**Kick-off: uncrewed surface boat, 5 m class**

Harbour authorities and survey firms want an open workboat that runs without a crew, but that a person can board and drive home by hand when the autonomy electronics are dead. We plan 20 a year, at a middle price: a working tool, not a showpiece.

**Use.** Salt water, sun, knocks against docks and landings on beaches. People and gear come aboard over the bow from a beach, with one person of 100 kg standing on whatever they cross. People also climb in at the stern, with 1,500 N on any foothold there. Payload is 650 kg in the cockpit. Rain and spray must drain while nobody is aboard.

**Engine (given).** One 80 hp long-shaft outboard with power tilt.
- Transom: 520 mm high. Four M12 bolts, the upper pair 327 mm apart, the lower pair 251 mm apart and 203 mm further down.
- Steering: 32 degrees each way on a 200 mm tiller. Hold 860 N m at any angle, and go from lock to lock within 15 s at survey speed.
- Throttle and shift: push-pull, up to 76 mm and 150 N.

**Transport and storage.** At most 6.0 m long with the engine raised, 2.4 m wide and 2.3 m from keel to highest point. At most 950 kg with fuel.

**Sensing.** All-round daylight view over a seated person's head, thermal view ahead, satellite position with heading, and a flat satellite terminal of 575 x 511 mm. Whatever carries these must stand 400 N sideways.

**Electrics.** 12 V. The electronics draw 250 W and must run for 2 h with the engine stopped. Unattended electronics are sealed to IP65. Anything near petrol is ignition-protected. The engine must stop from a button on board and by radio.

Processes, materials and suppliers are open.

---

## What the loads come to

- **Afloat:** 840 kg of boat plus 650 kg of payload displaces 1.45 m³ of sea water. The cockpit floor must still lie above the water outside.
- **Thrust:** 58.8 kW x 0.55 / 12 m/s = 2.7 kN. The propeller runs 750 mm below the tilt axis, so this makes 2.0 kN m there. From rest it pulls harder, and the transom must be worked out for that peak.
- **Steering:** at full lock the tiller's lever shrinks to 200 x cos 32° = 170 mm. 860 N m then needs 5.1 kN.
- **House supply:** 250 W at 12 V, with converter losses, is about 23 A. Two hours take 46 Ah.

## Choices that set the layout

| Question | Chosen | Alternative | Why it loses |
|---|---|---|---|
| Hull | Double-skinned polyethylene, 14 mm wall | Welded 4 mm aluminium | Lighter (10.7 against 13.3 kg/m² for each skin, taken as solid), but it dents on docks and takes long welding for every boat |
| Sensors | Gantry over the engine well | Mast on the console | The satellite terminal is wider than the 420 mm console, and the helmsman's head would stand beside the cameras |
| Steering | Hydraulic cylinder shared by wheel and electric pump | Self-locking screw actuator | 5.1 kN at 14 mm/s is 72 W, or about 240 W through a screw of 30% efficiency, and it blocks the wheel when power fails |

Console and seat stand to starboard, which leaves the port side for payload. A ramp 860 mm wide closes the bow. Two steps flank the engine.

## Making soft plastic carry an engine

Polyethylene creeps and is far less stiff than metal, so loads enter it over large areas. Four posts on the keel and seven leaning posts on each side prop the floor on the bottom. If two 60 mm keel posts carry all the payload, each sees 6,400 N / 2 / 2,827 mm² = 1.1 MPa.

The transom is hollow, 68 mm thick, with a 10 mm aluminium plate outside. The plate's V-shaped lower edge follows the hull's bottom, which takes thrust from it. The upper bolts pass through steel sleeves to a 6 mm backing plate. The lower bolts end under the well's floor, so their nuts and pads go in through two hatches.

## Keeping water out with nobody aboard

The foot well's floor is at 405 mm above the keel, and the engine well falls from 406 to 400 mm. The cockpit drains into the well, and the well into the sea, through non-return flaps. The cable ducts lie above the 520 mm transom edge. An automatic pump, fed ahead of the battery switch, clears the rest.

## Who turns what

| Axis | Needed | Available |
|---|---|---|
| Steering | 5.1 kN | 41 mm bore around a 30 mm rod gives 613 mm², so 8.3 MPa, which cylinder, hoses and pump must be proved to hold |
| Throttle, shift | 150 N, 76 mm | 200 N, 76 mm self-locking actuators |
| Tilt | 2.0 kN m at 12 m/s, more from rest | The engine's own ram. Fully in, its piston sits on the barrel's floor and takes the thrust |
| Propeller | Set by the given engine | 102 N m at 5,500 rpm, geared 2.59 to 1, gives 264 N m |

The cylinder's rod stands still between two 24 mm aluminium arms, and the barrel pulls the tiller. Rod and spacers sit 16 mm deep in sockets, so the frame has stiff corners. Each arm then bends with 2.55 kN x 160 mm / 2 = 204 N m, or 82 MPa on its 26 x 24 mm section. With a loose corner at one end this would double. With the link's offset added I estimate under 125 MPa, still to be tested.

The tiller's pin swings on an arc while the barrel runs straight. A bronze block therefore slides 30 mm in the link's slot.

## A gantry that sees all round

Folded aluminium legs, 6 mm thick, carry a 120 mm deep beam. Half of the 400 N at 435 mm above the foot plate gives 87 N m. Taken by a plate only 330 mm wide, that is 44 MPa.

Eight 70 degree cameras at 45 degree steps overlap by 25 degrees. Their sealed head stands on a pedestal, with the thermal camera on top.

## Materials and processes at 20 a year

| Pieces | Material | Process | What it asks of the shape |
|---|---|---|---|
| Hull, steps, ramp, console, seat box | Polyethylene | Rotomoulding, then drilling and routing | Even wall, round corners, inserts for threads |
| Floor panels, service cover | Polyethylene sheet | Routing | Flat outlines |
| Gantry beam and legs, rack, brackets | Aluminium 5052-H32 | Laser and press brake | Few thicknesses, bend reliefs |
| Gantry foot plates | Plywood | Routing | Flat outline |
| Gantry foot rails | Aluminium 6063-T6 | Sawing and drilling | Sleeves where bolts would crush the tube |
| Steering arms | Aluminium 6061-T6 | Milling | Both sockets bored in one set-up |
| Tiller link | Stainless 316 | Laser, then milling | Stock left in the slot |
| Slide block, thrust washer | Phosphor bronze | Milling, turning | Plain bearing faces |
| Head shell | Aluminium 3003-H14 | Spinning | Round and tapered |
| Bezels, camera holders | PA12 | Powder printing | No tooling |

Engine, cylinder, pump, actuators, tank, batteries, antennas, cameras and enclosure are bought.

## Lines, hand control and stopping

Hoses, fuel and throttle cable take one duct under the bench. The engine's electric leads and the shift cable take another. The engine's lines cross the well in a loose bight, and the steering hoses end in a loop of their own, so that the engine can tilt and turn. The push-pull cables are laid at 140 mm radius, against the 100 mm they allow.

Two 100 Ah batteries separate starting from electronics. An override panel on the starting battery drives throttle and shift with the controller board dead, and the wheel works the cylinder without power. The radio stop's receiver runs on the same battery, through the key.

## Building and servicing

The hull gets its inserts, posts, ducts and transom plates first, then steps, ramp and floor. Batteries, shelf and electronics case go in before the console is lowered over them. The engine is hung with its steering gear already fitted, and the gantry comes last, with its head already built. Later, the console's aft door reaches the batteries and its front cover the electronics.

## Check against the brief

| Target | Result |
|---|---|
| Engine's fit | Met: transom 520 mm high, bolts 327 and 251 mm apart in rows 203 mm apart. At 32 degrees the barrel stops 260 - 150 - 106 = 4 mm short of the arm |
| 6.0 m with engine raised | Met: about 5.45 m |
| 2.4 m wide, 2.3 m high | Met: 2.10 m and 2.03 m |
| 950 kg | 840 kg by estimate, to be weighed |
| 650 kg payload, self-draining | Missed with the payload right aft. On the middle floor panel it gives an estimated waterline of 390 mm at the transom, only 10 mm below the well's lowest point, which is to be tested. Payload further aft uses that up. The foot well's floor must rise, by an amount to be worked out with the payload right aft; it then stands higher, so stability must be checked too. The engine well's floor can't follow, as the upper bolts' backing plate sits right above it: with such a load the well holds water up to the level outside, and its hatches must be tested for that. The buyer is still to be asked whether water may stand there |
| Hold 860 N m | To be tested. The arms' estimated 125 MPa compares with a yield of about 275 MPa, but their fatigue at the sockets must be worked out. The tiller pin's 10 mm neck relies on its nut staying tight: loose, it would see 5,100 N x 8 mm / 98 mm³ = 415 MPa. Stainless 316 yields at about 205 MPa, so the pin is of 17-4PH stainless, H1025, which yields at about 1,000 MPa; its fatigue in salt water is to be tested |
| Lock to lock in 15 s | 130 cm³ at 0.6 l/min takes 13 s, to be tested. Near 860 N m it will be slower: the oil needs 83 W and the motor is rated 90 W |
| Throttle and shift, 150 N | To be tested: the actuators' 200 N leave 50 N for friction in the cables |
| 1,500 N at the stern | To be tested: at a step's tip, 1,500 N x 450 / 255 / 2 = 1.3 kN pulls on each upper insert |
| 100 kg at the bow | To be tested: at the ramp's tip 981 N x 455 / 183 / 2 = 1.2 kN per chain, besides the ramp's own weight. The eyes carry 600 kg; their inserts in plastic need proof, also with a person near one edge, where a single chain takes up to 2.4 kN. The bow deck must be worked out for 981 N too, and its hatch needs a lid rated for a person |
| 400 N on the gantry | Legs met: 44 MPa against a yield of about 190 MPa. Their welds to the beam are to be tested, and so are the lugs: up to 200 N x 631 / 20 / 2 = 3.2 kN per bolt, about 9 MPa on the plastic above its dowel. Pedestal and beam top are still to be worked out with the 400 N at the camera head |
| View | All round at the horizon over a seated person, crossed there only by the thin whip antenna. The other antennas and the satellite terminal hide some water close by, and a standing helmsman hides part of the horizon. Thermal camera ahead and satellite compass for position and heading are fitted, to be tested |
| 250 W for 2 h | 46 of 100 Ah by calculation; to be tested with a cold, aged battery, as the converter has a low-voltage cut-out |
| IP65 | Case and camera head specified so, to be tested. The console is only splash-proof, so power units, dash instruments, override panel, control lever and stop button are specified to IP65 themselves, as is the compass; their suppliers must show it. Missed for the satellite terminal, which has no rating shown: a type of the given size that is rated IP65 has still to be found. Not shown either for the actuators, which hold potentiometers, and the steering cylinder's stroke sensor: each must be a type rated IP65 |
| Ignition protection | Specified for pumps, actuators, power units, fan and vision computer, and for stop button, control lever, dash and override panel, as a plain switch sparks when it opens; their suppliers must show it. The electronics case is sealed, but holds relays, and is to be tested as built. If it fails, these must give way to ignition-protected types |
| Hand control, stop button | Provided, to be tested |
| Radio stop | Provided for uncrewed running and in hand mode, to be tested in both. In hand mode the override panel cuts the controller board off from the engine's stop line, so a second relay in the receiver grounds that line past the panel. It closes only on command, as a lost signal must not stop a boat that is driven by hand. Its lines cross the controller board as plain tracks: it works with the board dead, but not with the board unplugged, so the harness must carry them past its plugs |
| Salt water, sun, knocks, beaching | Not shown: the polyethylene must be specified UV-stabilised and stainless bolts insulated from aluminium; knocks and keel wear are to be tested |
| Middle price | Not costed: moulds, bought parts and labour must be priced for 20 a year |

The weak spots are the thin drainage margin, the hollow transom and every thread in polyethylene. The last two come with a hull that takes beaching, but stay open: creep of the transom under thrust and of the inserts under lasting pull must be worked out. I test all three first.

The model that follows still has the old foot well floor, and still leads the radio stop's lines across the controller board. It also lacks a bow hatch lid rated for a person, and a satellite terminal, actuators and a stroke sensor that are shown to meet IP65. It can't be released until the floor and these lines are changed and these types are settled.

design.py (build123d, millimetres) builds the pieces and their assembly, and ends with product, the parts list, where each made piece names the folder of its shop programs. Part 1 of 6:

FILE: design.py
"""Uncrewed 5 m polyethylene workboat with a sensor gantry and one 80 hp outboard.

x points to starboard, y to the bow and z up. Sizes count from the centreline, the transom's top aft edge and the keel.
"""

import functools
import math

from build123d import *


def sin(angle):
    return math.sin(math.radians(angle))


def cos(angle):
    return math.cos(math.radians(angle))


def tan(angle):
    return math.tan(math.radians(angle))


# Hull
KEEL = 400  # above the skeg's tip
STERN_Y, BOW_Y = -100, 4095  # the ends of the main moulding
GUNWALE, LEDGE, TRANSOM = 840, 635, 520
FLOOR, WELL_Z, SUMP_Z = 405, 406, 400  # the foot well's floor, and the engine well's at its front and at the transom: all lie above the waterline with the payload on the middle floor panel
WELL_Y, WELL_X, SIDE_DECK_Y = 680, 510, 950
BOW_START, BOW_R, SHEER = 2465, 2940, 16  # the sides sweep in on an arc whose plane rises toward the bow
LUG_X = 995
RAKE = 12
TRANSOM_T = 68  # room for two edge radii
HULL_WALL = 14
EDGE_R, LEDGE_R, GUNWALE_R, STERN_R, STEM_R, CORNER_R = 33, 45, 52, 48, 39, 66  # a mould of this size fills only round corners
LEDGE_COVE, FLOOR_COVE, WELL_COVE = 52, 45, 40
BLEND_Z = 900  # where the two blends round the bow meet
BUILD_UP = 0.5  # the wall builds up so much behind coves and ribs
BEAD_X, BEAD_Z, BEAD_R, BEAD_FLANK, BEAD_COVE = 1050, 555, 36, 20, 12  # the rub rail: its crest, its radius, the slope of its flanks, and the coves at their roots on the steps
BEAD_TIP = BEAD_X - BEAD_R + BEAD_R / sin(BEAD_FLANK)  # where its flanks would meet
BEAD_ROOT, BEAD_END = 1010, BOW_Y - 90  # on the hull it is an extruded profile, welded on
BEAD_HALF = (BEAD_TIP - BEAD_ROOT) * tan(BEAD_FLANK)
BEAD = [(BEAD_ROOT, BEAD_Z - BEAD_HALF, BEAD_COVE), (BEAD_TIP, BEAD_Z, BEAD_R), (BEAD_ROOT, BEAD_Z + BEAD_HALF, BEAD_COVE)]
TOPSIDE = [(BEAD_ROOT, 680, 200), (930, GUNWALE, 60)]
BOTTOM, KEEL_R = [(-300, -92), (915, 280, 150), (BEAD_ROOT, 490, 110)], 150
HULL_SECTION = [*BOTTOM, *TOPSIDE, (-300, GUNWALE)]
STEM = [(-400, -100, 0), (3200, -100, 0), (BOW_Y, 400, 100), (BOW_Y, 1300, 0), (-400, 1300, 0)]
WALL_X, WALL_LEAN, WALL_FOOT = 840, 6, 400  # the cockpit's wall, at the gunwale
SIDE_SECTION = [*BOTTOM, *TOPSIDE, (WALL_X, GUNWALE, GUNWALE_R), (WALL_X - (GUNWALE - WALL_FOOT) * tan(WALL_LEAN), WALL_FOOT), (-300, 0)]
COCKPIT_SECTION = [(-300, 0), SIDE_SECTION[-2], (WALL_X + 300 * tan(WALL_LEAN), GUNWALE + 300), (-300, GUNWALE + 300)]
WELL_SECTION = [(-300, -200, 0), (WELL_X, -200, 0), (WELL_X, 680, 200), (720, 1100, 0), (-300, 1100, 0)]
PIT = [(720, 1120, 100), (720, 2900, 1500), (345, 3760, 90)]
FOREFOOT = [(160, 3750, FLOOR), (330, 3750, 500), (660, 3000, FLOOR)]  # the V of the bottom shows in the front corners of the foot well
VENT_D, VENT_H = 5, 11  # the mould's vents leave pips

# Fastenings in the hull
TIGHT = 0.1  # the interference of what is pressed into polyethylene; a knurl or a bolt holds it, and sealant closes the joint
INSERT, INSERT_HOLE, SOCKET_HOLE = (14, 20, 17), 11, 16  # closed M8 inserts cut their own thread: outside, length, depth of the M8
STEP_X, STEP_BOLT_X, STEP_BOLT_Z = 760, 76, (495, 750)
ENGINE_BOLTS = ((327, 51), (251, 254))  # the standard outboard pattern: span, and distance down the transom
TRANSOM_SLEEVE, M12_CLEAR = (18, 2.5), 13  # tube and wall
STERN_EYE, U_SPAN, U_LEGS = (235, 70), 44, (105, 45)  # M12 U-bolts: x and distance down the transom; their legs at stern and bow
DRAINS, DRAIN_D, DRAIN_L = [(-340, 129), (340, 129), (-400, 75)], 25, 92  # two at the well's floor, and the bilge pump's outlet
WELL_HATCH_Y = 220  # a hatch over each of the engine's lower nuts
SCUPPER_Y, SCUPPER_Z, SCUPPER_D = (640, 1182), FLOOR + 24, 40  # from the cockpit into the well
PLUG_DOWN, PLUG_D, PLUG_HOLE = 450, 20, 17
BREATHER = (690, 740)  # the room between the skins breathes here: x and z on the starboard side deck's front face
BREATHER_D, BREATHER_PITCH, BREATHER_L = 32, 1.5, 12  # its thread
BILGE_DUCT, RIGGING_Y, RIGGING_Z, RIGGING_D = -90, (670, 1150), 560, 63  # the ducts under the bench lie higher than the transom
BILGE_PUMP, BILGE_BASE, BILGE_NOTCH = (BILGE_DUCT - 30, 1275), (100, 70), (150, 1330)  # the floor panel's notch: width, front edge
TANK_VENT, TANK_VENT_D, TANK_VENT_L, TANK_VENT_FALL = (2440, 690), 16, 200, 8  # y and z on the starboard side; it drains outboard
VENT_LOOP, VENT_HOSE, TANK_VENT_Y = (2145, 785), 23, 2060  # y and z of the clip that holds its hose up in a swan neck; where the hose meets the tank
SMALL_CLIP, LARGE_CLIP = 13, 25  # the bores of the P-clips
FUEL_CLIPS, FUEL_Z, LEAD_CLIPS, LEAD_Z = (1780, 1530, 1280), 545, (280, 130, -20), 490  # y along the starboard wall, and x along the bench's face
HOSE_CLIPS, HOSE_Z, BUNDLE_CLIP = (130, -170), 502, (790, 590)  # x along the well's front wall; x and y on the side deck
PANEL_T, PANEL_X, PANEL_Y = 15, 648, (1205, 1815, 2470, 2765)  # of sheet with a fine non-slip grain
POST_D, POSTS, POST_L = 60, (1450, 1875, 2300, 2720), (380, 371)
SIDE_POSTS = [*((430, y) for y in (590, 1260, 1660, 2060, 2460)), (372, 2860), (270, 3260)]
SIDE_POST, BOW_SIDE_POST = (250, 8.5), (226, 9.2)  # length, and the mitre of both ends
PANEL_SCREWS = [(x, y) for a, b in zip(PANEL_Y, PANEL_Y[1:]) for y in (a + 40, b - 40) for x in (-560, 120)] + [(525, PANEL_Y[2] + 40), (525, PANEL_Y[3] - 40)]
PILOT_D = 4.8  # for 6.3 tapping screws
BOW_EYE_Y, BOW_PLATE_D, BOW_HATCH_Y = 3980, 100, 3925  # the hatch lies over the eye's nuts
CHAIN_EYE = (3250, 815)  # distance along the side, height

# Stern steps: moulded apart from the hull and bolted on
STEP_L, STEP_BACK, STEP_TREAD, STEP_WALL, STEP_R = 450, 132, 447, 8, 10
STEP_SECTION = [(150, 290), (232, 400, 100), *((x - STEP_X, z, r) for x, z, r in BEAD + TOPSIDE)]  # from the rub rail up it carries the hull's side on
STEP_SIDE = [(0, 312), (-70, 312, 60), (-360, 392, 60), (-STEP_L, 398, 22), (-STEP_L, 600, 22), (-330, 808, 380), (0, GUNWALE - 1)]
STEP_POCKET = (112, 208)  # half its width at the back and at the tip
STEP_RIB_R, STEP_RIB_H, STEP_RIB_PITCH, STEP_RIBS = 40, 3.5, 55, 7
GRIP_AT, GRIP_L, GRIP_W, GRIP_SLOPE = (-282, 692), 190, 38, 46  # the hand holes are routed through both skins of each cheek, as a mould in two halves can't form them
STEP_DRAIN, STEP_DRAIN_Y = 20, -45  # what enters there leaves by a hole at the lowest point
STEP_SLEEVE = (14, 2.5)  # tube and wall

# Lifeline lugs: welded on
LUG_W, LUG_TOP, LUG_FOOT, LUG_ROOT, LUG_PLAY, LUG_CHAMFER = 95, 844, 690, 885, 0.2, 3
LUG_RUNS = [55 + 575 * k for k in range(8)]
ROPE_HOLE, ROPE_D = (974, 808), 10
LUG_DOWEL, LUG_DOWEL_Z = (12, 40), 827  # the gantry's four lugs are bolted to it first, and welded where it sets them

# Bow ramp; it shuts on the hull's flat bow, which takes a head sea
RAMP_Y, RAMP_X, RAMP_TOP, RAMP_WALL, RAMP_R = BOW_Y + 0.2, 430, 1005, 12, 14
CLIP_D, CLIP_W, CLIP_X, PIN_X = 8, 1.05, 211, 216  # DIN 6799, size 8
LEAF_T, LEAF_L, HINGE_PIN, HINGE_BORE, LEAF_X, KNUCKLE_X = 3, 60, 10, 10.4, 210, 120
HINGE_Y, HINGE_Z = BOW_Y + LEAF_T + HINGE_BORE / 2, 550
RAMP_FOOT, RAMP_CORNER = HINGE_Z + HINGE_BORE / 2 + LEAF_T, 130
RAMP_FRONT = [(RAMP_X, RAMP_FOOT, RAMP_CORNER), (RAMP_X, 935, 60), (285, RAMP_TOP, 100)]
RAMP_NOSE = [(4290, 530), (4455, 750, 80), (4385, 860, 150), (4320, 1040)]
RAMP_ARC_Y = 3450  # the nose is turned about an upright axis here
RAMP_PANEL = (340, 280, 16)
STILE_X, STILE_Z, STILE_OUT, STILE_R = (275, 345), (670, 950), 45, 16  # a post on each side of the inner face
RAMP_EYE, GRAB_EYE = (sum(STILE_X) / 2, 905), (250, 4160)  # for the chains on its posts, and for the grab rope on its top
LEAF_SCREWS, RAMP_SCREWS = [(x, -42) for x in (-180, -65, 65, 180)], [(x, -42) for x in (-100, -30, 30, 100)]  # on each leaf, from the pin
BUFFER_X, BUFFER_Z = 260, 475
SEAL_LAP, SEAL_W, SEAL_T, SEAL_TOP = 21, 12, 10, 900  # from the ramp's edge; wide; thick when free; where it ends
SEAL_GROOVE, SEAL_GRIP = 7, 0.4  # its groove's depth
LATCH_Z, LATCH_L, LATCH_RISE, LATCH_THROW = 725, 68, 30, 20  # barrel bolts on the bow, beside the ramp
LATCH_Y, LATCH_SCREWS = BOW_Y + LATCH_RISE + 0.8, [(x, y) for x in (-12, -54) for y in (-13, 13)]  # the bolts bear on the back of their sockets, and keep the seal squeezed
STAY_EYE, RAMP_STAY_EYE = (RAMP_X + 30, 825), (4190, 850)  # x and z on the bow; y and z on the ramp's side
PAD_SCREW, PAD_T, PAD_RISE = 26, 3, 20

# Floor, console and seat
DECK = FLOOR + PANEL_T
CONSOLE_X, CONSOLE_W, CONSOLE_Y, CONSOLE_TOP, BOX_WALL, BOX_R = 402, 420, (1400, 1800), 1200, 6, 24
DASH_Z, DASH_LEAN = 850, 18
DASH = Plane((CONSOLE_X, CONSOLE_Y[0], DASH_Z), x_dir=(1, 0, 0), z_dir=(0, -cos(DASH_LEAN), sin(DASH_LEAN)))
HELM_AT, DISPLAY_AT, SWITCHES_AT, KEY_AT = (-28, 175), (142, 92), (150, 240), (-50, 40)
DOORWAY, DOOR, DOOR_T = (312, DECK + 286), (364, DECK + 4, DECK + 301), 2  # width and top of the opening that the door covers; the door's width, foot and top
LINES_NOTCH = (140, 818)  # above the door, where the lines leave: width, top
DOOR_SCREWS = [(x, DECK + z) for x in (-170, 170) for z in (45, 265)]
SERVICE, SERVICE_Z, SERVICE_LAP = (366, 300, 12), 920, (15, 32)  # the opening in the front wall, which the case's lid passes: wide, high, corner; its cover's lap
SERVICE_SCREWS = [(x, s * (SERVICE[1] + SERVICE_LAP[1]) / 2) for x in (-150, 0, 150) for s in (-1, 1)]
ANGLE, ANGLE_SCREW, ANGLE_SCREWS, ANGLE_BOLTS, ANGLE_BOLT_Z = (32, 62, 340), 19, (-105, 0, 105), (-150, -55, 55, 150), 42  # the console's feet: out, up, long
LEVER_AT, HANDLE_AT, STOP_AT = (1520, 905), (1560, 985), (-110, 1620)
OVERRIDE_AT, OVERRIDE_SCREW = (1620, 1125), 67  # on the starboard wall
SEAT_Y, SEAT_TOP, LID_T, LID_STEP, CUSHION_T = (1830, 2450), 685, 15, 7, 35
TANK_STRAPS, TANK_WAIST, TANK_FOOT = (-150, 150), 156, 30  # from the seat's middle: the straps' places, and half the tank's width under them; their feet
SEAT_SCREWS = [(s * (TANK_WAIST + TANK_FOOT - 12), sum(SEAT_Y) / 2 + y) for y in TANK_STRAPS for s in (-1, 1)]  # they hold straps, seat and floor panel to the hull
FUEL_HOLE, FUEL_HOLE_Y, FUEL_HOLE_Z, FLAP_AT, FLAP_T, FLAP_INSERT = 30, 1920, 655, (2240, 657), 2, 8
VENT_HOLE, FAN_VENT, SEAT_VENTS = 80, (1700, 985), [(2290, DECK + 77), (1990, 575)]  # in the starboard walls
CONSOLE_VENTS = [(125, 15), (20, 15)]  # in the service cover, above any petrol vapour in the foot well
HATCHES, HATCH_HOLE, HATCH_CIRCLE = [(1505, DECK + 330), (1690, DECK + 330)], 114, 132  # 4 inch, at the fuses and the isolator
TAP_PILOT, TAP_CLEAR = 3.6, 5.3  # for 4.8 tapping screws
RIGGING_L, RIGGING_WALL = RIGGING_Y[1] - RIGGING_Y[0], 3
DRAIN_WALL, DRAIN_FLANGE = 2, (34, 3)

# Gantry
SHEET, BEND_R = 3, {2: 2, 3: 3, 5: 8, 6: 9}  # the inside radius of a bend, by thickness
GANTRY_X, GANTRY_TOP, BEAM_W, BEAM_H = 942, 1475, 330, 120
BEAM_LIP = 32
BEAM_FOOT = GANTRY_TOP - BEAM_H
LEG_T, LEG_FOOT, LEG_L, LEG_KNEE, LEG_FLANGE = 6, 935, 690, 985, 30
FOOT_T, FOOT_L, FOOT_TOP = 18, 770, 1040
RAIL, RAIL_WALL, RAIL_L = 40, 3, 750
RAIL_SLEEVE = (14, 2)  # tube and wall
RAIL_X = GANTRY_X - LEG_T + RAIL / 2
LEG_BOLTS = [(70 + 190 * k, LEG_KNEE) for k in range(4)]
RAIL_BOLTS = [(y, LUG_TOP + RAIL / 2) for y in (110, 310, 510, 710)]
COVER_T, COVER_X = 2, 850
COVER_SCREWS = [(x, y) for x in (-810, -270, 270, 810) for y in (21, BEAM_W - 21)]
MAST, MAST_SIZE, MAST_SEAM, MAST_TOP, MAST_CAP = (-90, 168), (190, 250), 1545, 1741, 6
MAST_SCREWS = [(x, y) for x in (-65, 65) for y in (-95, 95)]
GNSS_AT, STALK, STALK_STUD, STALK_TAP = (-770, 150), (42, 20), 20, 19
STALK_THREAD = (25.4 * 5 / 8, 25.4 / 11)  # 5/8-11 UNC, the thread of a GNSS antenna
WHIP_AT, WHIP_SCREWS = (-498, 1415), (-20, 20)
STUB_AT, SHORT_STUB_AT = (843, 285), (762, 140)
SAT_AT, SAT_SIZE, SAT_TILT, SAT_RISE = (345, 190), (575, 511, 40), 10, 47
CABLE_HOLE, LEAD_HOLE, LEAD_HOLES = 50, 16, [(GNSS_AT[0] + 45, GNSS_AT[1]), (SAT_AT[0], 60)]
SAT_FEET, SAT_FOOT_L, SAT_FOOT_W, SAT_TAB = (-130, 130), 220, (50, 120), 34
PUCK_AT, PUCK_ARM, PUCK_W, PUCK_TOP, PUCK_SCREWS = (200, 1215), 155, 68, 30, (-15, 15)
SIDE_CAMERA_AT = (200, 1296)

# Camera head; heights count from the top of its floor
HEAD_Z = MAST_TOP + MAST_CAP + SHEET
HEAD_H, HEAD_R, HEAD_RIM, HEAD_CORNER, HEAD_T = 170, (216, 199), 224, 24, 2
GASKET_T, GASKET_FREE = 3.5, 5  # squeezed and free
PORTS, PORT_Z, PORT_R, PORT_DIP, PORT_HOLE = 8, 88, 228, 12, 50
BEZEL_D, BEZEL_BORE = (73, 88), 38
WINDOW_D, WINDOW_T, CLAMP_D, CLAMP_BORE, CLAMP_T, CLAMP_CIRCLE = 50, 3, 64, 44, 3, 57
SHELF_Z, SHELF_R = 65, 185
PILLARS = [(x, y) for x in (-120, 120) for y in (-50, 50)]
LENS_BACK, CAMERA_D, CAMERA_L = 34, 29, 52
HOLDER_R, HOLDER_SCREW = 168, 25
THERMAL_Y, THERMAL_SCREWS = 105, (-22, 22)
HUB_SCREWS, FAN_Y = (-80, 80), 88
CLINCH_HOLE = {4: 5.4, 5: 6.4}

# Outboard; for what turns with it, y counts from the steering axis
TILT_Y, TILT_Z, TILT_RANGE = 40, 560, 70
STEER_Y, STEERED, LOCK = -65, 10, 32
PLATE_T, PLATE_X, PLATE_DOWN, PLATE_V = 10, 300, (30, 372), (395, 475)  # its lower edge follows the bottom, which takes the engine's thrust from it
BACKING_T, BACKING_X, BACKING_DOWN, BACKING_PAD = 6, 255, 104, (70, 60)  # inside the transom
FLANGE_T, FLANGE_X, WEB_X, WEB_Y, BOSS_X = 14, 190, (90, 108), -62, 150
TUBE_D, TUBE_X, TUBE_NUT = 25, 175, (36, 14)
SWIVEL_R, SWIVEL_Z, SWIVEL_SHAFT, SWIVEL_BUSH = 36, (168, 632), 36, (44, 50)
RAM_X, RAM_FOOT, RAM_EYE, RAM_D, RAM_PIN, RAM_PISTON = -62, (-40, 215), (-45, 512), 54, 20, 75
TILLER, TILLER_Z, TILLER_T = 200, 634, 16
COWL = [(360, 128, -500, -30), (470, 190, -570, 60), (560, 225, -605, 130), (650, 240, -618, 168), (740, 240, -616, 170), (850, 231, -596, 165),
        (960, 214, -564, 142), (1020, 192, -530, 100), (1060, 152, -465, 35), (1078, 92, -375, -58), (1082, 30, -260, -170)]  # z, half its width, aft, front
COWL_WALL, COWL_FULL, COWL_SEAM, COWL_SEAM_RISE, COWL_FLOOR = 4, 2.7, 700, 6, 674
CABLE_ENTRY, ENGINE_HOLDER, ENGINE_HOLDER_Y = 60, (290, 560, 90), -240
DUCT_SEAM, DUCT_FALL = 925, 6
INTAKE, INTAKE_Z, VENT, VENT_AT = (300, 44), 1003, (320, 36), (-250, 990)
VANES, VANE_W, VANE_LEAN = (-60, 10), 10, 55  # they cross the side vents
LEG = [(95, 58, -400, -56), (200, 58, -385, -54), (330, 88, -440, -52), (450, 112, -485, -50), (COWL_FLOOR, 128, -500, -50)]
LEG_BORE = [(30, -85, 25), (46, -150, 100), (46, -260, 100), (20, -360, 15)]  # for driveshaft, water tube and exhaust
STRUT = [(-175, 27, -325, -42), (-90, 27, -322, -52), (0, 33, -345, -58), (50, 46, -380, -57), LEG[0]]
SHAFT_Y, SHAFT_D, PROP_Z = -130, 22, -190
OFFSET_TEETH, OFFSET_MODULE, BEVEL_TEETH, BEVEL_MODULE = (29, 36), 2.5, (12, 25), 3  # 2.59 to 1 in all
CRANK_Y = SHAFT_Y + sum(OFFSET_TEETH) * OFFSET_MODULE / 2
PROP_D, PROP_PITCH, HUB_D, HUB_SPAN = 350, 430, 104, (203, 325)
BLADE = [(0.2, 84, 13), (0.42, 140, 10), (0.6, 172, 8), (0.76, 166, 6), (0.89, 122, 4), (0.97, 62, 3), (0.995, 18, 2)]  # share of the radius, chord, thickness
PROP_BEARINGS, SHAFT_BEARINGS, PROP_SEAL = (-48, 32, 160), (-140, 78), 180
PUMP_Z, PUMP_D, PUMP_H = 99, 64, 24

# Steering gear; rod, arms and spacers make a stiff frame that stays under 125 MPa with 860 N m at full lock
CYLINDER_Y, CYLINDER_Z, BARREL_D, BARREL_L, BARREL_BORE, ROD_D = 188, 620, 56, 300, 41, 30
STROKE = 2 * TILLER * sin(LOCK)
BARREL_X = -TILLER * sin(STEERED)
OIL_PORTS, OIL_PORT_H = (-132, -100), 52  # both hoses rise from the port end, clear of the engine's cables
ARM_X, ARM_T, ARM_EYE, ARM_W, ARM_BOW, ROD_END = 260, 24, 42, 26, 10, 16
ARM_SOCKET, ARM_BORE = (ROD_D + 0.05, 16), 17  # rod and spacer sit in the arms at their full diameter: across, deep
ROD_SEAT, ROD_TIP, ROD_THREAD = ARM_X + ARM_SOCKET[1], ARM_X + ARM_T + 27, 32
SPACER_X, SPACER_BORE, SPACER_COLLAR = BOSS_X + 1 + TUBE_NUT[1], 16.5, (36, 18)  # its collar bears on the tilt tube's nut
LINK_T, LINK_SCREW, LINK_PIN, LINK_FRONT = 10, 45, 20, -28
LINK_DOWEL, DOWEL = 70, (10, 24)  # one dowel carries the steering force, both its moment, and the bolts only clamp
DOWEL_SLOT = (2, DOWEL[0] + 0.2)  # the second dowel stands in a slot: between centres, wide
LINK_Z = TILLER_Z - 3 - LINK_T  # it rests on the block's flange
EAR_Y, EAR_X, EAR_W, EAR_T = -41, (32, 86), 24, 14  # two ears on the barrel's aft side take bolts and dowels right through, clear of the oil
BLOCK, BLOCK_R, BLOCK_PLAY = (32, 28, LINK_T + 0.3), 5, 0.1  # the bronze block on the tiller's pin, which slides in the link
BLOCK_FLANGE, THRUST_WASHER, THRUST_BORE = (48, 40, 4), (48, 2.5), 20.5  # the link runs between the block's flange and a washer under the tiller, so that the barrel cannot roll on its rod
PIN_SHANK, PIN_STUD, PIN_HEAD = BLOCK_FLANGE[2] + BLOCK[2] + THRUST_WASHER[1] + 0.2, 32, (27, 5)

# Rack in the console; x counts from the console's middle
RACK_X, RACK_T, RACK_TOP, RACK_LIP = 190, 5, DECK + 290, 46  # it stands free of the console's moulded inside
BATTERY, POST_X = (306, 170, 215), 113
RACK_MID = 1592
RACK_FEET = [(x, RACK_MID + y) for x in (-162, 162) for y in (-85, 85)]  # their screws pass into the hull, and their heads stop the batteries
STRAP_T, STRAP_W, STRAP_X, STRAP_FOOT = 2, 38, (-55, 55), 20
STRAP_SCREWS = [(x, RACK_MID + s * (BATTERY[1] + 12)) for x in STRAP_X for s in (-1, 1)]
SHELF, SHELF_SCREWS = (380, 372), [(x, y) for x in (-163, 163) for y in (1455, 1745)]
SHELF_CABLES, SHELF_HOLE, SHELF_TOP = [(112, 1612), (0, 1480)], 38, RACK_TOP + SHEET
# what stands on the shelf: x, y, length between the lugs, width, height, turn
PUMP, CONVERTER, FUSES, RELAY = (-135, 1530, 130, 76, 40, 90), (-125, 1690, 120, 60, 40, 90), (135, 1520, 100, 70, 35, 90), (125, 1700, 70, 70, 45, 90)
FUSE_HOLDER = (72, 1510, 36, 44, 34, 90)
ACTUATOR_X, ACTUATOR_Y, ACTUATOR, ACTUATOR_Z, ACTUATOR_STROKE = 35, 1711, (36, 150, 62), 22, 76
ANCHOR_Y, ANCHOR, ANCHOR_SCREWS, ANCHOR_HOLE = 1414, (340, 124), (-125, -15, 15, 125), 12.2  # it closes the notch above the door
PORT_BUSH, BUSH_Z = 50, 72  # a bush over each push-pull cable takes all other lines
DUCT_X = 38  # two ducts lie straight behind them
DUCTS = (BILGE_DUCT, CONSOLE_X - DUCT_X, CONSOLE_X + DUCT_X)
ROD_OUT, CORE_END, CORE_ROD, CABLE_HUB = 8, 6, 116, (30, 14, 130)  # 33C push-pull cables: the hub's cap, thread and guide sleeve
PUSH_PULL_R = 140  # their tightest bend
BIGHT = {1: [(345, 600, 558), (294, 549, 553), (224, 530, 548), (110, 530, 545), (10, 528, 552), (-60, 505, 572), (-105, 455, 600)],
         2: [(415, 578, 558), (348, 510, 553), (255, 485, 548), (140, 485, 545), (45, 483, 552), (-20, 465, 568), (-62, 428, 590)]}  # from each duct across the well, under the tilted cowl

# Electronics case; x and y count from its middle
CASE_Y, CASE, CASE_WALL, CASE_LID, CASE_PILLAR = 1660, (360, 230, 80), 4, 10, 100
CASE_Z = SHELF_TOP + CASE_PILLAR
CASE_PILLARS, CASE_SCREWS = [(x, y) for x in (-88, 88) for y in (-95, 95)], [(x, y) for x in (-168, 168) for y in (-103, 103)]
CASE_GLANDS, GLAND_Z, CHASSIS_Z = range(-140, 141, 35), 28, 12
CASE_SOCKETS, SOCKET_Z, SOCKET_L = range(-135, 136, 30), 62, 48  # three for data, two for data with 24 V, one for the compass, four for antennas; their length with the plug
COMPUTER, COMPUTER_FOOT = (200, 150, 62), 8  # it stands on the lid, in the fan's stream
COMPUTER_FEET = [(x, y) for x in (-80, 80) for y in (-55, 55)]
NETWORK, ROUTER = (-100, -25, 94, 56, 25, 0), (105, 55, 83, 56, 25, 0)
INERTIAL, RECEIVER, POWER_BLOCK = (-110, 72, 40, 28, 22, 0), (0, 55, 50, 28, 22, 0), (-100, 30, 94, 36, 28, 0)
BOARD, BOARD_AT, BOARD_RISE = (180, 110, 1.6), (62, -34), 12
BOARD_HOLES = [(x, y) for x in (-85, -8, 38, 85) for y in (-50, 50)]
BOARD_PLUGS = {"Supply": (-72, -48), "Pump": (-24, -48), "Throttle": (21, -48), "Shift": (65, -48), "Dash": (-59, 47), "Radio": (-27, 47), "Engine": (14, 47), "Rudder": (52, 47), "Bilge": (68, 47),
               "Computer": (82, 27), "Compass": (82, 7), "Inertial": (82, -13)}

# Helm
HELM_L, HELM_SHAFT, WHEEL_D, WHEEL_RIM, WHEEL_SPOKES, WHEEL_DISH, KNOB_TURN = 95, 19, 275, 22, 5, 22, -60
HELM_KEY = 4.8
TANK, TANK_STUB = (396, 600, 246), 25  # 55 litres
BUOY_D, BUOY_W, BUOY_T = 550, 100, 90
COIL_D, COIL_T, COIL_ROPE, COIL_TURNS = 410, 140, 24, 14  # the turns that lie outermost

# Standard parts, by thread
BUTTON_HEAD = {4: (7.6, 2.2), 5: (9.5, 2.75), 6: (10.5, 3.3), 8: (14, 4.4)}  # ISO 7380: across, high
PAN_HEAD = {2.2: (4.2, 1.8), 3: (5.6, 2.4), 4.8: (9.1, 4), 6.3: (12, 5.2)}
HEXAGON = {5: 8, 8: 13, 10: 16, 12: 18, 16: 24}
BOLT_HEAD = {8: 5.3, 10: 6.4, 12: 7.5}  # ISO 4017
LOCK_NUT = {5: (4.7, 6.2), 8: (6.8, 9.2), 10: (8.4, 11.4), 12: (10.8, 14.4), 16: (14.8, 19.6)}  # ISO 7040: thread, in all
WASHER = {8: (8.4, 16, 1.6), 10: (10.5, 20, 2), 12: (13, 24, 2.5), 16: (17, 30, 3)}  # ISO 7089
CLINCH_BODY = {4: 7.9, 5: 8.7}
LARGE_WASHER = {5: (5.3, 15, 1.2), 8: (8.4, 24, 2)}  # DIN 9021
BONDED_SEAL = (5.7, 10, 1)  # M5
EYE_STUD = {8: 13}  # DIN 580
SPRING_WASHER = {5: (5.1, 9.2, 1.2), 6: (6.1, 11.8, 1.6), 8: (8.1, 14.8, 2)}  # DIN 127 B, pressed flat
PILLAR_STUD, BUFFER = 8, (30, 17)
SOCKET, SOCKET_DEPTH, SOCKET_GROOVES, SOCKET_GROOVE = (SOCKET_HOLE + 0.8 * TIGHT, 12, 26), 20, (5, 11, 26), (2, 0.6)

# Where the loose gear lies
BUOY_AT, BUOY_TURN, BUOY_LEAN, COIL_AT = (-571, 1335.1), 34, 66, (-509.4, 2690)  # both stand on the floor and lean on the port side, the buoy on the bench too
BUOY_LASHING = [(-690, 1110, 846), (-885, 1115, 845), (-945, 1120, 832), (-ROPE_HOLE[0], 1120, ROPE_HOLE[1])]  # to the port lifeline
CHAIN_TAIL = [(708, 3190, 740), (700, 3165, 668), (703, 3100, 643), (722, 3000, 642), (745, 2880, 642)]  # it lies along the ledge
HITCH_Y = 1320  # a fender line is hitched round the port lifeline
STAY_SLACK = [(464, 4160, 790), (468, 4168, 700), (470, 4172, 640), (468, 4188, 618), (464, 4204, 640), (460, 4200, 740)]  # it is taut when the ramp lies level

ON_BASE = (Align.CENTER, Align.CENTER, Align.MIN)
HANGING = (Align.CENTER, Align.CENTER, Align.MAX)
BOW_AXIS = Axis((LUG_X - BOW_R * cos(SHEER), BOW_START, GUNWALE + BOW_R * sin(SHEER)), (sin(SHEER), 0, cos(SHEER)))
TRANSOM_FACE = Plane((0, 0, TRANSOM), x_dir=(1, 0, 0), z_dir=(0, -cos(RAKE), -sin(RAKE)))  # its y runs up the transom, its z aft
RAMP_FACE = Plane.XZ.offset(-RAMP_Y)
SILL_LEAF = Plane((0, HINGE_Y, HINGE_Z), x_dir=(-1, 0, 0), z_dir=(0, 1, 0)).location  # it hangs down the bow
RAMP_LEAF = Pos(0, HINGE_Y, HINGE_Z) * Rot(180, 0, 0)  # it lies under the ramp's foot


def outline(corners, grown=0):
    """A face through corners (u, v) or (u, v, radius)."""
    with BuildSketch(mode=Mode.PRIVATE) as face:
        Polygon(*[c[:2] for c in corners], align=None)
        for u, v, r in (c for c in corners if len(c) > 2 and c[2]):
            fillet(face.vertices().sort_by_distance((u, v, 0))[0], r)
        if grown:
            offset(amount=grown, kind=Kind.INTERSECTION)
    return face.sketch


def both_sides(corners):
    """The starboard corners of an outline, followed by the port ones."""
    return [*corners, *((-c[0], *c[1:]) for c in reversed(corners) if c[0])]


def creases(shape):
    """The edges at which two faces meet at an angle."""
    sides = {}
    for face in shape.faces():
        for edge in face.edges():
            sides.setdefault(edge, []).append(face)
    return ShapeList(e for e, f in sides.items() if len(f) == 2 and f[0].normal_at(e @ 0.5).get_angle(f[1].normal_at(e @ 0.5)) > 3)


def facing(at, way):
    """The place at a point whose z axis points that way."""
    return Plane(at, z_dir=way).location


def along_side(run):
    """Carries the midship section to its station, run mm along the starboard gunwale."""
    if run <= BOW_START:
        return Pos(0, run, 0)
    turn = Location((0, 0, 0), BOW_AXIS.direction, math.degrees((run - BOW_START) / BOW_R))
    return Pos(BOW_AXIS.position) * turn * Pos(-BOW_AXIS.position) * Pos(0, BOW_START, 0)


def to_port(place):
    """The same station on the port side, for a piece that is symmetric about its own xz plane."""
    plane = Plane(place)
    flip = lambda v: Vector(-v.X, v.Y, v.Z)
    return Plane(flip(plane.origin), x_dir=flip(plane.x_dir), z_dir=flip(plane.z_dir)).location


def cove(r, inset):
    """The radius of a hollow corner, on the skin or behind its wall."""
    return r + inset - BUILD_UP if inset else r


def hull_bow(inset):
    """The sides from where they begin to sweep in, with the bottom and the ledge between them."""
    def swept(section):
        return revolve(Plane.XZ.offset(-BOW_START) * outline(section, -inset), BOW_AXIS, 45, mode=Mode.PRIVATE)

    with BuildPart(mode=Mode.PRIVATE) as bow:
        add(swept([(-300, -60), (WALL_X + 30, WALL_FOOT - 70), (WALL_X + 30, GUNWALE - 100), (-300, GUNWALE - 100)]))
        split(bisect_by=Plane.XY.offset(LEDGE - inset), keep=Keep.BOTTOM)
        add(swept(SIDE_SECTION))
        split(bisect_by=Plane.YZ, keep=Keep.TOP)
        extrude(Plane.YZ * outline(STEM, -inset), 1200, both=True, mode=Mode.INTERSECT)
        mirror(about=Plane.YZ)
        fillet([e for e in creases(bow.part) if abs(e.center().Z - LEDGE + inset) < 0.1 and e.bounding_box().size.Y > 100], cove(LEDGE_COVE, inset))
    return bow.part


def rounded_bow(hull, inset):
    """The edge round the flat bow is filleted; the gunwales' tight ends are grown from a core instead."""
    rim, level = [e for e in creases(hull) if e.center().Y > BOW_START + 1], Pos(0, BOW_Y - 400, BLEND_Z) * Solid.make_box(1000, 800, 400)
    with BuildPart(mode=Mode.PRIVATE) as end:
        revolve(Plane.XZ.offset(-BOW_START) * outline(SIDE_SECTION, -STEM_R), BOW_AXIS, 45)
        split(bisect_by=Plane.XZ.offset(STEM_R - BOW_Y), keep=Keep.TOP)
        add(Pos(0, -2 * STEM_R, -2 * STEM_R) * level, mode=Mode.INTERSECT)
        add(offset(end.part, STEM_R - inset, mode=Mode.PRIVATE), mode=Mode.REPLACE)
        add(level, mode=Mode.INTERSECT)
    lower = hull.cut(level, level.mirror(Plane.YZ)).solid()
    lower = lower.fillet(STEM_R - inset, [e for e in lower.edges() if e.center().Y > BOW_Y - 300 and any(edge.distance_to(e @ 0.5) < 0.01 for edge in rim)])
    return lower.fuse(end.part, end.part.mirror(Plane.YZ), tol=1e-3).clean()


def cockpit(inset):
    """The room between the sides, from the engine's notch over transom, well and bench to where the bow begins."""
    inner, deep, raked = TRANSOM_T / cos(RAKE), SUMP_Z - 150, lambda z: (TRANSOM - z) * tan(RAKE)
    centreline = [(-450, -100), (raked(-100), -100), (0, TRANSOM, EDGE_R), (inner, TRANSOM, EDGE_R), (inner + raked(deep), deep, CORNER_R), (WELL_Y - 5, deep, CORNER_R),
                  (WELL_Y + 25, LEDGE, CORNER_R), (BOW_Y + 100, LEDGE), (BOW_Y + 100, 1080), (-450, 1080)]
    well_floor = [(inner / 2 + raked(SUMP_Z), SUMP_Z - inset), (WELL_Y + 50, WELL_Z - inset), (WELL_Y + 50, 0), (inner / 2 + raked(0), 0)]
    upright = lambda shape: [e for e in creases(shape) if 700 < e.center().Y < 1400 and e.bounding_box().size.Z > 300]
    with BuildPart(mode=Mode.PRIVATE) as room:
        extrude(Plane.XZ.offset(-500) * outline(COCKPIT_SECTION, inset), BOW_START, dir=(0, 1, 0))
        extrude(Plane.YZ * outline([(SIDE_DECK_Y + 80, 0), (5000, 0), (5000, 1500), (SIDE_DECK_Y - 70, 1500)], inset), 1200, both=True, mode=Mode.INTERSECT)
        extrude(Plane.XZ.offset(-1300) * outline(WELL_SECTION, inset), 1800, dir=(0, -1, 0))
        split(bisect_by=Plane.YZ, keep=Keep.TOP)
        extrude(Plane.YZ * outline(centreline, inset), 1200, both=True, mode=Mode.INTERSECT)
        mirror(about=Plane.YZ)
        fillet([e for e in upright(room.part) if abs(e.center().X) > 750], CORNER_R + inset)
        fillet(upright(room.part), CORNER_R - inset)
        fillet([e for e in creases(room.part) if 0 < e.center().Y < BOW_START and -50 < e.center().Z < 700], cove(LEDGE_COVE, inset))
        extrude(Plane.YZ * outline(well_floor), 1200, both=True, mode=Mode.SUBTRACT)
        fillet([e for e in creases(room.part) if 0 < e.center().Y < 1000 and deep < e.center().Z < TRANSOM], cove(WELL_COVE, inset))
    return room.part


def foot_well(inset):
    heel, peak, tail = map(Vector, FOREFOOT)
    forefoot = Plane(heel, z_dir=(tail - heel).cross(peak - heel)).offset(-inset)
    with BuildPart(mode=Mode.PRIVATE) as pit:
        extrude(Plane.XY.offset(LEDGE + 20) * outline(both_sides(PIT), inset), LEDGE + 20 - FLOOR + inset, dir=(0, 0, -1))
        draft([f for f in pit.faces() if abs(f.normal_at().Z) < 0.5], Plane.XY.offset(LEDGE + 20), -4)
        split(bisect_by=forefoot, keep=Keep.TOP)
        split(bisect_by=Plane.YZ, keep=Keep.TOP)
        mirror(about=Plane.YZ)
        fillet([e for e in creases(pit.part) if e.center().Z < FLOOR + 1 and e.bounding_box().size.Y > 400 and e.center().Y > 3100], CORNER_R + inset)
        fillet([e for e in creases(pit.part) if e.center().Z < LEDGE], cove(FLOOR_COVE, inset))
    return pit.part


@functools.cache
def hull_skin(inset=0):
    """The hull's outer shape, as one smooth solid; inset by its wall, the room inside it."""
    with BuildPart(mode=Mode.PRIVATE) as hull:
        extrude(Plane.XZ.offset(-BOW_START) * outline(HULL_SECTION, -inset), BOW_START - STERN_Y - inset, dir=(0, -1, 0))
        split(bisect_by=Plane.YZ, keep=Keep.TOP)
        mirror(about=Plane.YZ)
        add(cockpit(inset), mode=Mode.SUBTRACT)
        fillet([e for e in creases(hull.part) if e.center().Z > GUNWALE - inset - 1 and 0 < e.center().Y < BOW_START - 1], GUNWALE_R - inset)
        add(hull_bow(inset))
        fillet([e for e in creases(hull.part) if e.bounding_box().size.X < 1 and abs(e.center().X) < 1], KEEL_R - inset)
        fillet([e for e in creases(hull.part) if e.center().Y < BOW_START - 1], STERN_R - inset)
        add(rounded_bow(hull.part, inset), mode=Mode.REPLACE)
        add(foot_well(inset), mode=Mode.SUBTRACT)
        fillet([e for e in creases(hull.part) if abs(e.center().Z - LEDGE + inset) < 0.1 and 1050 < e.center().Y < 3800], LEDGE_R - inset)
    return hull.part


def hull_room():
    return hull_skin(HULL_WALL)


def on_hull(start, way):
    """The place where a line from start meets the hull, with z pointing out of the skin."""
    at, normal = min(hull_skin().find_intersection_points(Axis(start, way)), key=lambda hit: (hit[0] - Vector(start)).length)
    return facing(at, normal)


@functools.cache
def hull_moulding():
    """What fills the mould: the skin, with a pip at each of the vents."""
    vents = [((0, 1000, -50), (0, 0, 1)), *[((s * 1100, 1000, BEAD_Z + BEAD_HALF + VENT_D), (-s, 0, 0)) for s in (-1, 1)], ((700, -200, 295), (0, 1, 0)), ((0, 4400, BUFFER_Z), (0, -1, 0))]
    with BuildPart(mode=Mode.PRIVATE) as hull:
        add(hull_skin())
        with Locations(*[on_hull(*vent) for vent in vents]):
            Cylinder(VENT_D / 2, 2 * VENT_H)
    return hull.part


def rub_rail(side):
    section = Plane.XZ.offset(-BOW_START) * Pos(LUG_PLAY, 0) * outline([BEAD[0][:2], (BEAD_TIP - LUG_PLAY, *BEAD[1][1:]), BEAD[2][:2]])
    with BuildPart(mode=Mode.PRIVATE) as rail:
        extrude(section, BOW_START - STERN_Y - 1, dir=(0, -1, 0))
        revolve(section, BOW_AXIS, 45)
        split(bisect_by=Plane.XZ.offset(-BEAD_END), keep=Keep.TOP)
        if side < 0:
            mirror(about=Plane.YZ, mode=Mode.REPLACE)
    return rail.part


def make_port_rub_rail():
    return rub_rail(-1)


def make_starboard_rub_rail():
    return rub_rail(1)


def on_transom(x, down, aft=0):
    return TRANSOM_FACE.location * Pos(x, -down, aft)


def upright_pad(at, way):
    """Pad eyes stand upright, with a screw above and one below."""
    return Plane(at, x_dir=(0, 0, 1), z_dir=way).location


def stay_eyes():
    return [upright_pad((s * STAY_EYE[0], BOW_Y, STAY_EYE[1]), (0, 1, 0)) for s in (-1, 1)]


def pad_screws(eyes):
    return [eye * Pos(s * PAD_SCREW) for eye in eyes for s in (-1, 1)]


def foot_screws():
    return [(CONSOLE_X + s * (CONSOLE_W / 2 + ANGLE_SCREW), sum(CONSOLE_Y) / 2 + y) for s in (-1, 1) for y in ANGLE_SCREWS]


@functools.cache
def hull_inserts():
    """The places of the M8 inserts, by what they hold."""
    chain = along_side(CHAIN_EYE[0]) * Pos(600, 0, CHAIN_EYE[1] - 30)
    eye = on_hull(chain.position, Plane(chain).x_dir)
    return {"step": [facing((s * STEP_X + dx, STERN_Y, z), (0, -1, 0)) for s in (-1, 1) for dx in (-STEP_BOLT_X, STEP_BOLT_X) for z in STEP_BOLT_Z],
            "leaf": [SILL_LEAF * Pos(x, y, -HINGE_BORE / 2 - LEAF_T) for x, y in LEAF_SCREWS], "stay": pad_screws(stay_eyes()),
            "buffer": [facing((s * BUFFER_X, BOW_Y, BUFFER_Z), (0, 1, 0)) for s in (-1, 1)],
            "eye": [eye, to_port(eye)], "console": [Pos(x, y, FLOOR) for x, y in foot_screws()], "seat": [Pos(CONSOLE_X + x, y, FLOOR) for x, y in SEAT_SCREWS]}


@functools.cache
def bow_eye():
    stem = Plane(on_hull((0, BOW_EYE_Y, 0), (0, 0, 1)))
    return Plane(stem.origin, x_dir=(1, 0, 0), z_dir=stem.z_dir).location


@functools.cache
def tank_vent():
    return Plane(on_hull((1200, *TANK_VENT), (-1, 0, 0)).position, x_dir=(0, 1, 0), z_dir=(cos(TANK_VENT_FALL), 0, -sin(TANK_VENT_FALL))).location


@functools.cache
def hull_breather():
    return on_hull((BREATHER[0], SIDE_DECK_Y + 300, BREATHER[1]), (0, -1, 0))


@functools.cache
def side_posts():
    """Their heads in the floor; each leans so that it meets floor and bottom at the same angle."""
    def head(x, y):
        floor, bottom = Plane(on_hull((x, y, TRANSOM), (0, 0, -1))), Plane(on_hull((x, y, 0), (0, 0, 1)))
        return Plane(floor.origin, x_dir=floor.z_dir + bottom.z_dir, z_dir=floor.z_dir - bottom.z_dir).location

    return [place for starboard in (head(*at) for at in SIDE_POSTS) for place in (to_port(starboard), starboard)]


@functools.cache
def well_hatches():
    spots = [Plane(on_hull((s * ENGINE_BOLTS[1][0] / 2, WELL_HATCH_Y, TRANSOM), (0, 0, -1))) for s in (-1, 1)]
    return [Plane(at.origin, x_dir=(1, 0, 0), z_dir=at.z_dir).location for at in spots]


@functools.cache
def clips():
    """The places of the P-clips' screws, by what they hold; the line runs along x, and lies toward y."""
    def clip(start, way, run):
        skin = Plane(on_hull(start, way))
        return Plane(skin.origin, x_dir=Vector(run) - skin.z_dir * skin.z_dir.dot(Vector(run)), z_dir=skin.z_dir).location

    return {"fuel": [clip((CONSOLE_X, y, FUEL_Z), (1, 0, 0), (0, -1, 0)) for y in FUEL_CLIPS], "leads": [clip((x, 1300, LEAD_Z), (0, -1, 0), (-1, 0, 0)) for x in LEAD_CLIPS],
            "hoses": [clip((x, 400, HOSE_Z), (0, 1, 0), (-1, 0, 0)) for x in HOSE_CLIPS], "vent": [clip((CONSOLE_X, *VENT_LOOP), (1, 0, 0), (0, -1, 0))],
            "bundle": [clip((*BUNDLE_CLIP, 1000), (0, 0, -1), (1, -1, 0))]}


def mooring_eyes():
    return [on_transom(s * STERN_EYE[0], STERN_EYE[1]) for s in (-1, 1)]


def legs(eyes):
    return [eye * Pos(0, s * U_SPAN / 2) for eye in eyes for s in (-1, 1)]


def engine_bolts():
    return [on_transom(s * span / 2, down) for span, down in ENGINE_BOLTS for s in (-1, 1)]


def bilge_screws():
    return [(BILGE_PUMP[0] + s * (BILGE_BASE[0] / 2 + 7), BILGE_PUMP[1]) for s in (-1, 1)]


BOW_HATCH = Pos(0, BOW_HATCH_Y, LEDGE)


def hull_hatches():
    return [BOW_HATCH, *well_hatches()]

def hull_holes():
    """Each hole as (place, diameter, depth); the place's z axis points out of the hull."""
    blind = HULL_WALL + 12
    pilots = [*(hatch * Pos(*at) for hatch in hull_hatches() for at in hatch_screws()), *(Pos(*at, FLOOR) for at in bilge_screws()), *(place for run in clips().values() for place in run),
              *(latch * Pos(*at) for latch in latch_places() for at in LATCH_SCREWS)]
    holes = [(place, INSERT_HOLE, blind) for places in hull_inserts().values() for place in places]
    holes += [(place, TRANSOM_SLEEVE[0] - TIGHT, TRANSOM_T + 15) for place in engine_bolts()[:2] + legs(mooring_eyes())]
    holes += [*[(place, TRANSOM_SLEEVE[0] - TIGHT, blind) for place in engine_bolts()[2:]], *[(Pos(0, y, FLOOR), POST_D - TIGHT, blind) for y in POSTS]]
    holes += [*[(place * Pos(0, 0, 5), POST_D - TIGHT, blind + 5) for place in side_posts()], (hull_breather(), BREATHER_D, blind)]
    holes += [*[(place, M12_CLEAR, blind) for place in legs([bow_eye()])], *[(place, HATCH_HOLE, blind) for place in hull_hatches()], (tank_vent() * Pos(0, 0, 5), TANK_VENT_D, TANK_VENT_L)]
    holes += [(Pos(x, y, FLOOR), PILOT_D, blind) for x, y in [*PANEL_SCREWS, *((CONSOLE_X + x, y) for x, y in RACK_FEET)]]
    holes += [(place, TAP_PILOT, blind) for place in pilots]
    holes += [(on_transom(0, PLUG_DOWN), PLUG_HOLE, blind), *[(facing((0, y, SCUPPER_Z), (0, way, 0)), SCUPPER_D, 80) for y, way in zip(SCUPPER_Y, (-1, 1))]]
    holes += [(on_transom(*at), DRAIN_D, DRAIN_L + 8) for at in DRAINS]
    return holes + [(facing((x, y, RIGGING_Z), (0, way, 0)), RIGGING_D, 70) for x in DUCTS for y, way in zip(RIGGING_Y, (-1, 1))]


def make_hull():
    with BuildPart() as hull:
        add(hull_moulding())
        add(hull_room(), mode=Mode.SUBTRACT)
        add([place * Pos(0, 0, -depth) * Solid.make_cylinder(d / 2, depth + 2) for place, d, depth in hull_holes()], mode=Mode.SUBTRACT)
    return hull.part


def hollowed(skin, wall):
    return offset(skin, -wall, mode=Mode.PRIVATE)


def bores(holes):
    """Cutters for holes given as (place, diameter, depth)."""
    return [place * Pos(0, 0, -depth) * Solid.make_cylinder(d / 2, depth + 2) for place, d, depth, *_ in holes]


def ease(edges, r, inset):
    """Rounds a moulding's edges."""
    if inset:
        chamfer(edges, 0.8 * (r - inset))
    else:
        fillet(edges, r)


@functools.cache
def step_skin(inset=0):
    """A step's outer shape; inset by its wall, the room inside it."""
    back, tip = STEP_POCKET
    flare, thick = (tip - back) / (STEP_L - STEP_BACK), inset + BUILD_UP if inset else 0
    with BuildPart(mode=Mode.PRIVATE) as pocket:
        extrude(Plane.XY.offset(STEP_TREAD - thick) * outline(both_sides([(back, -STEP_BACK, 28), (tip + 40 * flare, -STEP_L - 40)]), thick), 500, dir=(0, 0, 1))
        fillet([e for e in pocket.edges().group_by(Axis.Z)[0] if e.center().Y > -STEP_L - 30], 18 + thick)
    with BuildPart(mode=Mode.PRIVATE) as rib:  # it runs out of the pocket's back
        with Locations(facing((0, 28 - STEP_L, STEP_TREAD + STEP_RIB_H - STEP_RIB_R), (0, 1, 0))):
            Cylinder(STEP_RIB_R - thick, STEP_L - STEP_BACK, align=ON_BASE)
            Sphere(STEP_RIB_R - thick, arc_size2=0, align=HANGING)
        split(bisect_by=Plane.XY.offset(STEP_TREAD - thick - 1), keep=Keep.TOP)
    with BuildPart(mode=Mode.PRIVATE) as step:
        extrude(Plane.XZ.offset(-20) * outline(both_sides(STEP_SECTION), -inset), STEP_L + 40, dir=(0, -1, 0))
        extrude(Plane.YZ * outline(STEP_SIDE, -inset), 400, both=True, mode=Mode.INTERSECT)
        if not inset:
            fillet([e for e in creases(step.part) if e.center().Y < -1], STEP_R + 0.5)
        add(pocket.part, mode=Mode.SUBTRACT)
        ease(creases(step.part), STEP_R, inset)
        with GridLocations(STEP_RIB_PITCH, 0, STEP_RIBS, 1):
            add(rib.part)
    return step.part


def step_holes():
    return [(facing((s * STEP_BOLT_X, -STEP_BACK, z), (0, -1, 0)), STEP_SLEEVE[0] - TIGHT, STEP_BACK + 8) for s in (-1, 1) for z in STEP_BOLT_Z]


def step_drain():
    return facing((0, STEP_DRAIN_Y, STEP_SIDE[0][1]), (0, 0, -1)), STEP_DRAIN, STEP_WALL + 8


def make_stern_step():
    with BuildPart() as step:
        add(step_skin())
        add([step_skin(STEP_WALL), *bores([*step_holes(), step_drain()])], mode=Mode.SUBTRACT)
        with BuildSketch(Plane.YZ):
            with Locations(GRIP_AT):
                SlotOverall(GRIP_L, GRIP_W, rotation=GRIP_SLOPE)
        extrude(amount=400, both=True, mode=Mode.SUBTRACT)
    return step.part


def sleeve(d, bore, length, head=None):
    """A tube that hangs from z = 0, with a flange (diameter, height) above it."""
    with BuildPart(mode=Mode.PRIVATE) as tube:
        Cylinder(d / 2, length, align=HANGING)
        chamfer(tube.edges().sort_by(Axis.Z)[0], 0.5)
        if head:
            Cylinder(head[0] / 2, head[1], align=ON_BASE)
        Cylinder(bore / 2, 3 * length, mode=Mode.SUBTRACT)
    return tube.part


def make_step_sleeve():
    return pipe(*STEP_SLEEVE, STEP_BACK)


def lug_block():
    return outline([(LUG_ROOT, LUG_FOOT), (LUG_X - 6, LUG_FOOT), (LUG_X, LUG_TOP, 14), (LUG_ROOT, LUG_TOP)])


def lug_outline():
    with BuildSketch(mode=Mode.PRIVATE) as side:
        add(lug_block())
        add(outline(HULL_SECTION, LUG_PLAY), mode=Mode.SUBTRACT)
    return side.sketch


def make_lifeline_lug():
    with BuildPart() as lug:
        extrude(Plane.XZ * lug_block(), LUG_W / 2, both=True)
        chamfer([e for e in lug.edges() if abs(e.center().Y) > 1], LUG_CHAMFER)
        extrude(Plane.XZ * outline(HULL_SECTION, LUG_PLAY), LUG_W, both=True, mode=Mode.SUBTRACT)
        with Locations(facing((ROPE_HOLE[0], 0, ROPE_HOLE[1]), (0, 1, 0))):
            Hole(ROPE_D / 2 + 1)
    return lug.part


def lug_holes():
    return [(Pos(RAIL_X, 0, LUG_TOP), 9.5, LUG_TOP - LUG_DOWEL_Z + 11)]


def make_gantry_lug():
    with BuildPart() as lug:
        add(make_lifeline_lug())
        with Locations(facing((RAIL_X, 0, LUG_DOWEL_Z), (0, 1, 0))):
            Hole(LUG_DOWEL[0] / 2)
        add(bores(lug_holes()), mode=Mode.SUBTRACT)
    return lug.part


@functools.cache
def ramp_skin(inset=0):
    """The ramp's outer shape; inset by its wall, the room inside it."""
    (wide, high, deep), (inner, outer), (foot, top) = RAMP_PANEL, STILE_X, STILE_Z
    face, arc = RAMP_Y + inset, Axis((0, RAMP_ARC_Y, 0), (0, 0, 1))
    with BuildPart(mode=Mode.PRIVATE) as tread:
        extrude(Plane.XZ.offset(5 - face) * Pos(0, (foot + top) / 2) * rectangle(wide, high, 60, inset * tan(20)), deep + 5, dir=(0, 1, 0), taper=50)
        fillet(tread.edges().group_by(Axis.Y)[-1], RAMP_R + inset)
    with BuildPart(mode=Mode.PRIVATE) as stile:
        extrude(Plane.XZ.offset(STILE_OUT - face) * Pos((inner + outer) / 2, (foot + top) / 2) * rectangle(outer - inner, top - foot, 24, -inset), STILE_OUT + 20, dir=(0, 1, 0))
        fillet(stile.edges().group_by(Axis.Y)[0], STILE_R - inset)
    with BuildPart(mode=Mode.PRIVATE) as ramp:
        revolve((Plane.YZ * outline([(BOW_Y - 200, RAMP_NOSE[0][1]), *RAMP_NOSE, (BOW_Y - 200, RAMP_NOSE[-1][1])], -inset)).rotate(arc, -60), arc, 120)
        extrude(Plane.XZ.offset(-face) * outline(both_sides(RAMP_FRONT), -inset), 400, dir=(0, 1, 0), mode=Mode.INTERSECT)
        add(tread.part, mode=Mode.SUBTRACT)
        ease(creases(ramp.part), RAMP_R, inset)
        add([stile.part, mirror(stile.part, Plane.YZ, mode=Mode.PRIVATE)])
        fillet([e for e in creases(ramp.part) if inner - 1 < abs(e.center().X) < outer + 1 and foot - 1 < e.center().Z < top + 1 and e.center().Y < face + 1], 6 + inset)
    return ramp.part


def latch_places():
    """On the bow; x runs the way the bolt is shot."""
    return [Plane((s * (RAMP_X + 2), BOW_Y, LATCH_Z), x_dir=(-s, 0, 0), z_dir=(0, 1, 0)).location for s in (-1, 1)]


def latch_sockets():
    return [facing((s * RAMP_X, LATCH_Y, LATCH_Z), (s, 0, 0)) for s in (-1, 1)]


def ramp_eyes():
    return [Pos(s * GRAB_EYE[0], GRAB_EYE[1], RAMP_TOP) for s in (-1, 1)]


def chain_pads():
    return [upright_pad((s * RAMP_EYE[0], RAMP_Y - STILE_OUT, RAMP_EYE[1]), (0, -1, 0)) for s in (-1, 1)]


def stay_pads():
    return [upright_pad((s * RAMP_X, *RAMP_STAY_EYE), (s, 0, 0)) for s in (-1, 1)]


def ramp_leaf_screws():
    return [RAMP_LEAF * Pos(x, y, -HINGE_BORE / 2 - LEAF_T) for x, y in RAMP_SCREWS]


def ramp_inserts():
    return ramp_eyes() + pad_screws(chain_pads() + stay_pads()) + ramp_leaf_screws()


def ramp_holes():
    return [*[(place, INSERT_HOLE, RAMP_WALL + 8) for place in ramp_inserts()], *[(place, SOCKET_HOLE, RAMP_WALL + 8) for place in latch_sockets()]]


def make_bow_ramp():
    with BuildPart() as ramp:
        add(ramp_skin())
        add([ramp_skin(RAMP_WALL), *bores(ramp_holes())], mode=Mode.SUBTRACT)
        extrude(RAMP_FACE * groove_outline(), SEAL_GROOVE, dir=(0, 1, 0), mode=Mode.SUBTRACT)
    return ramp.part
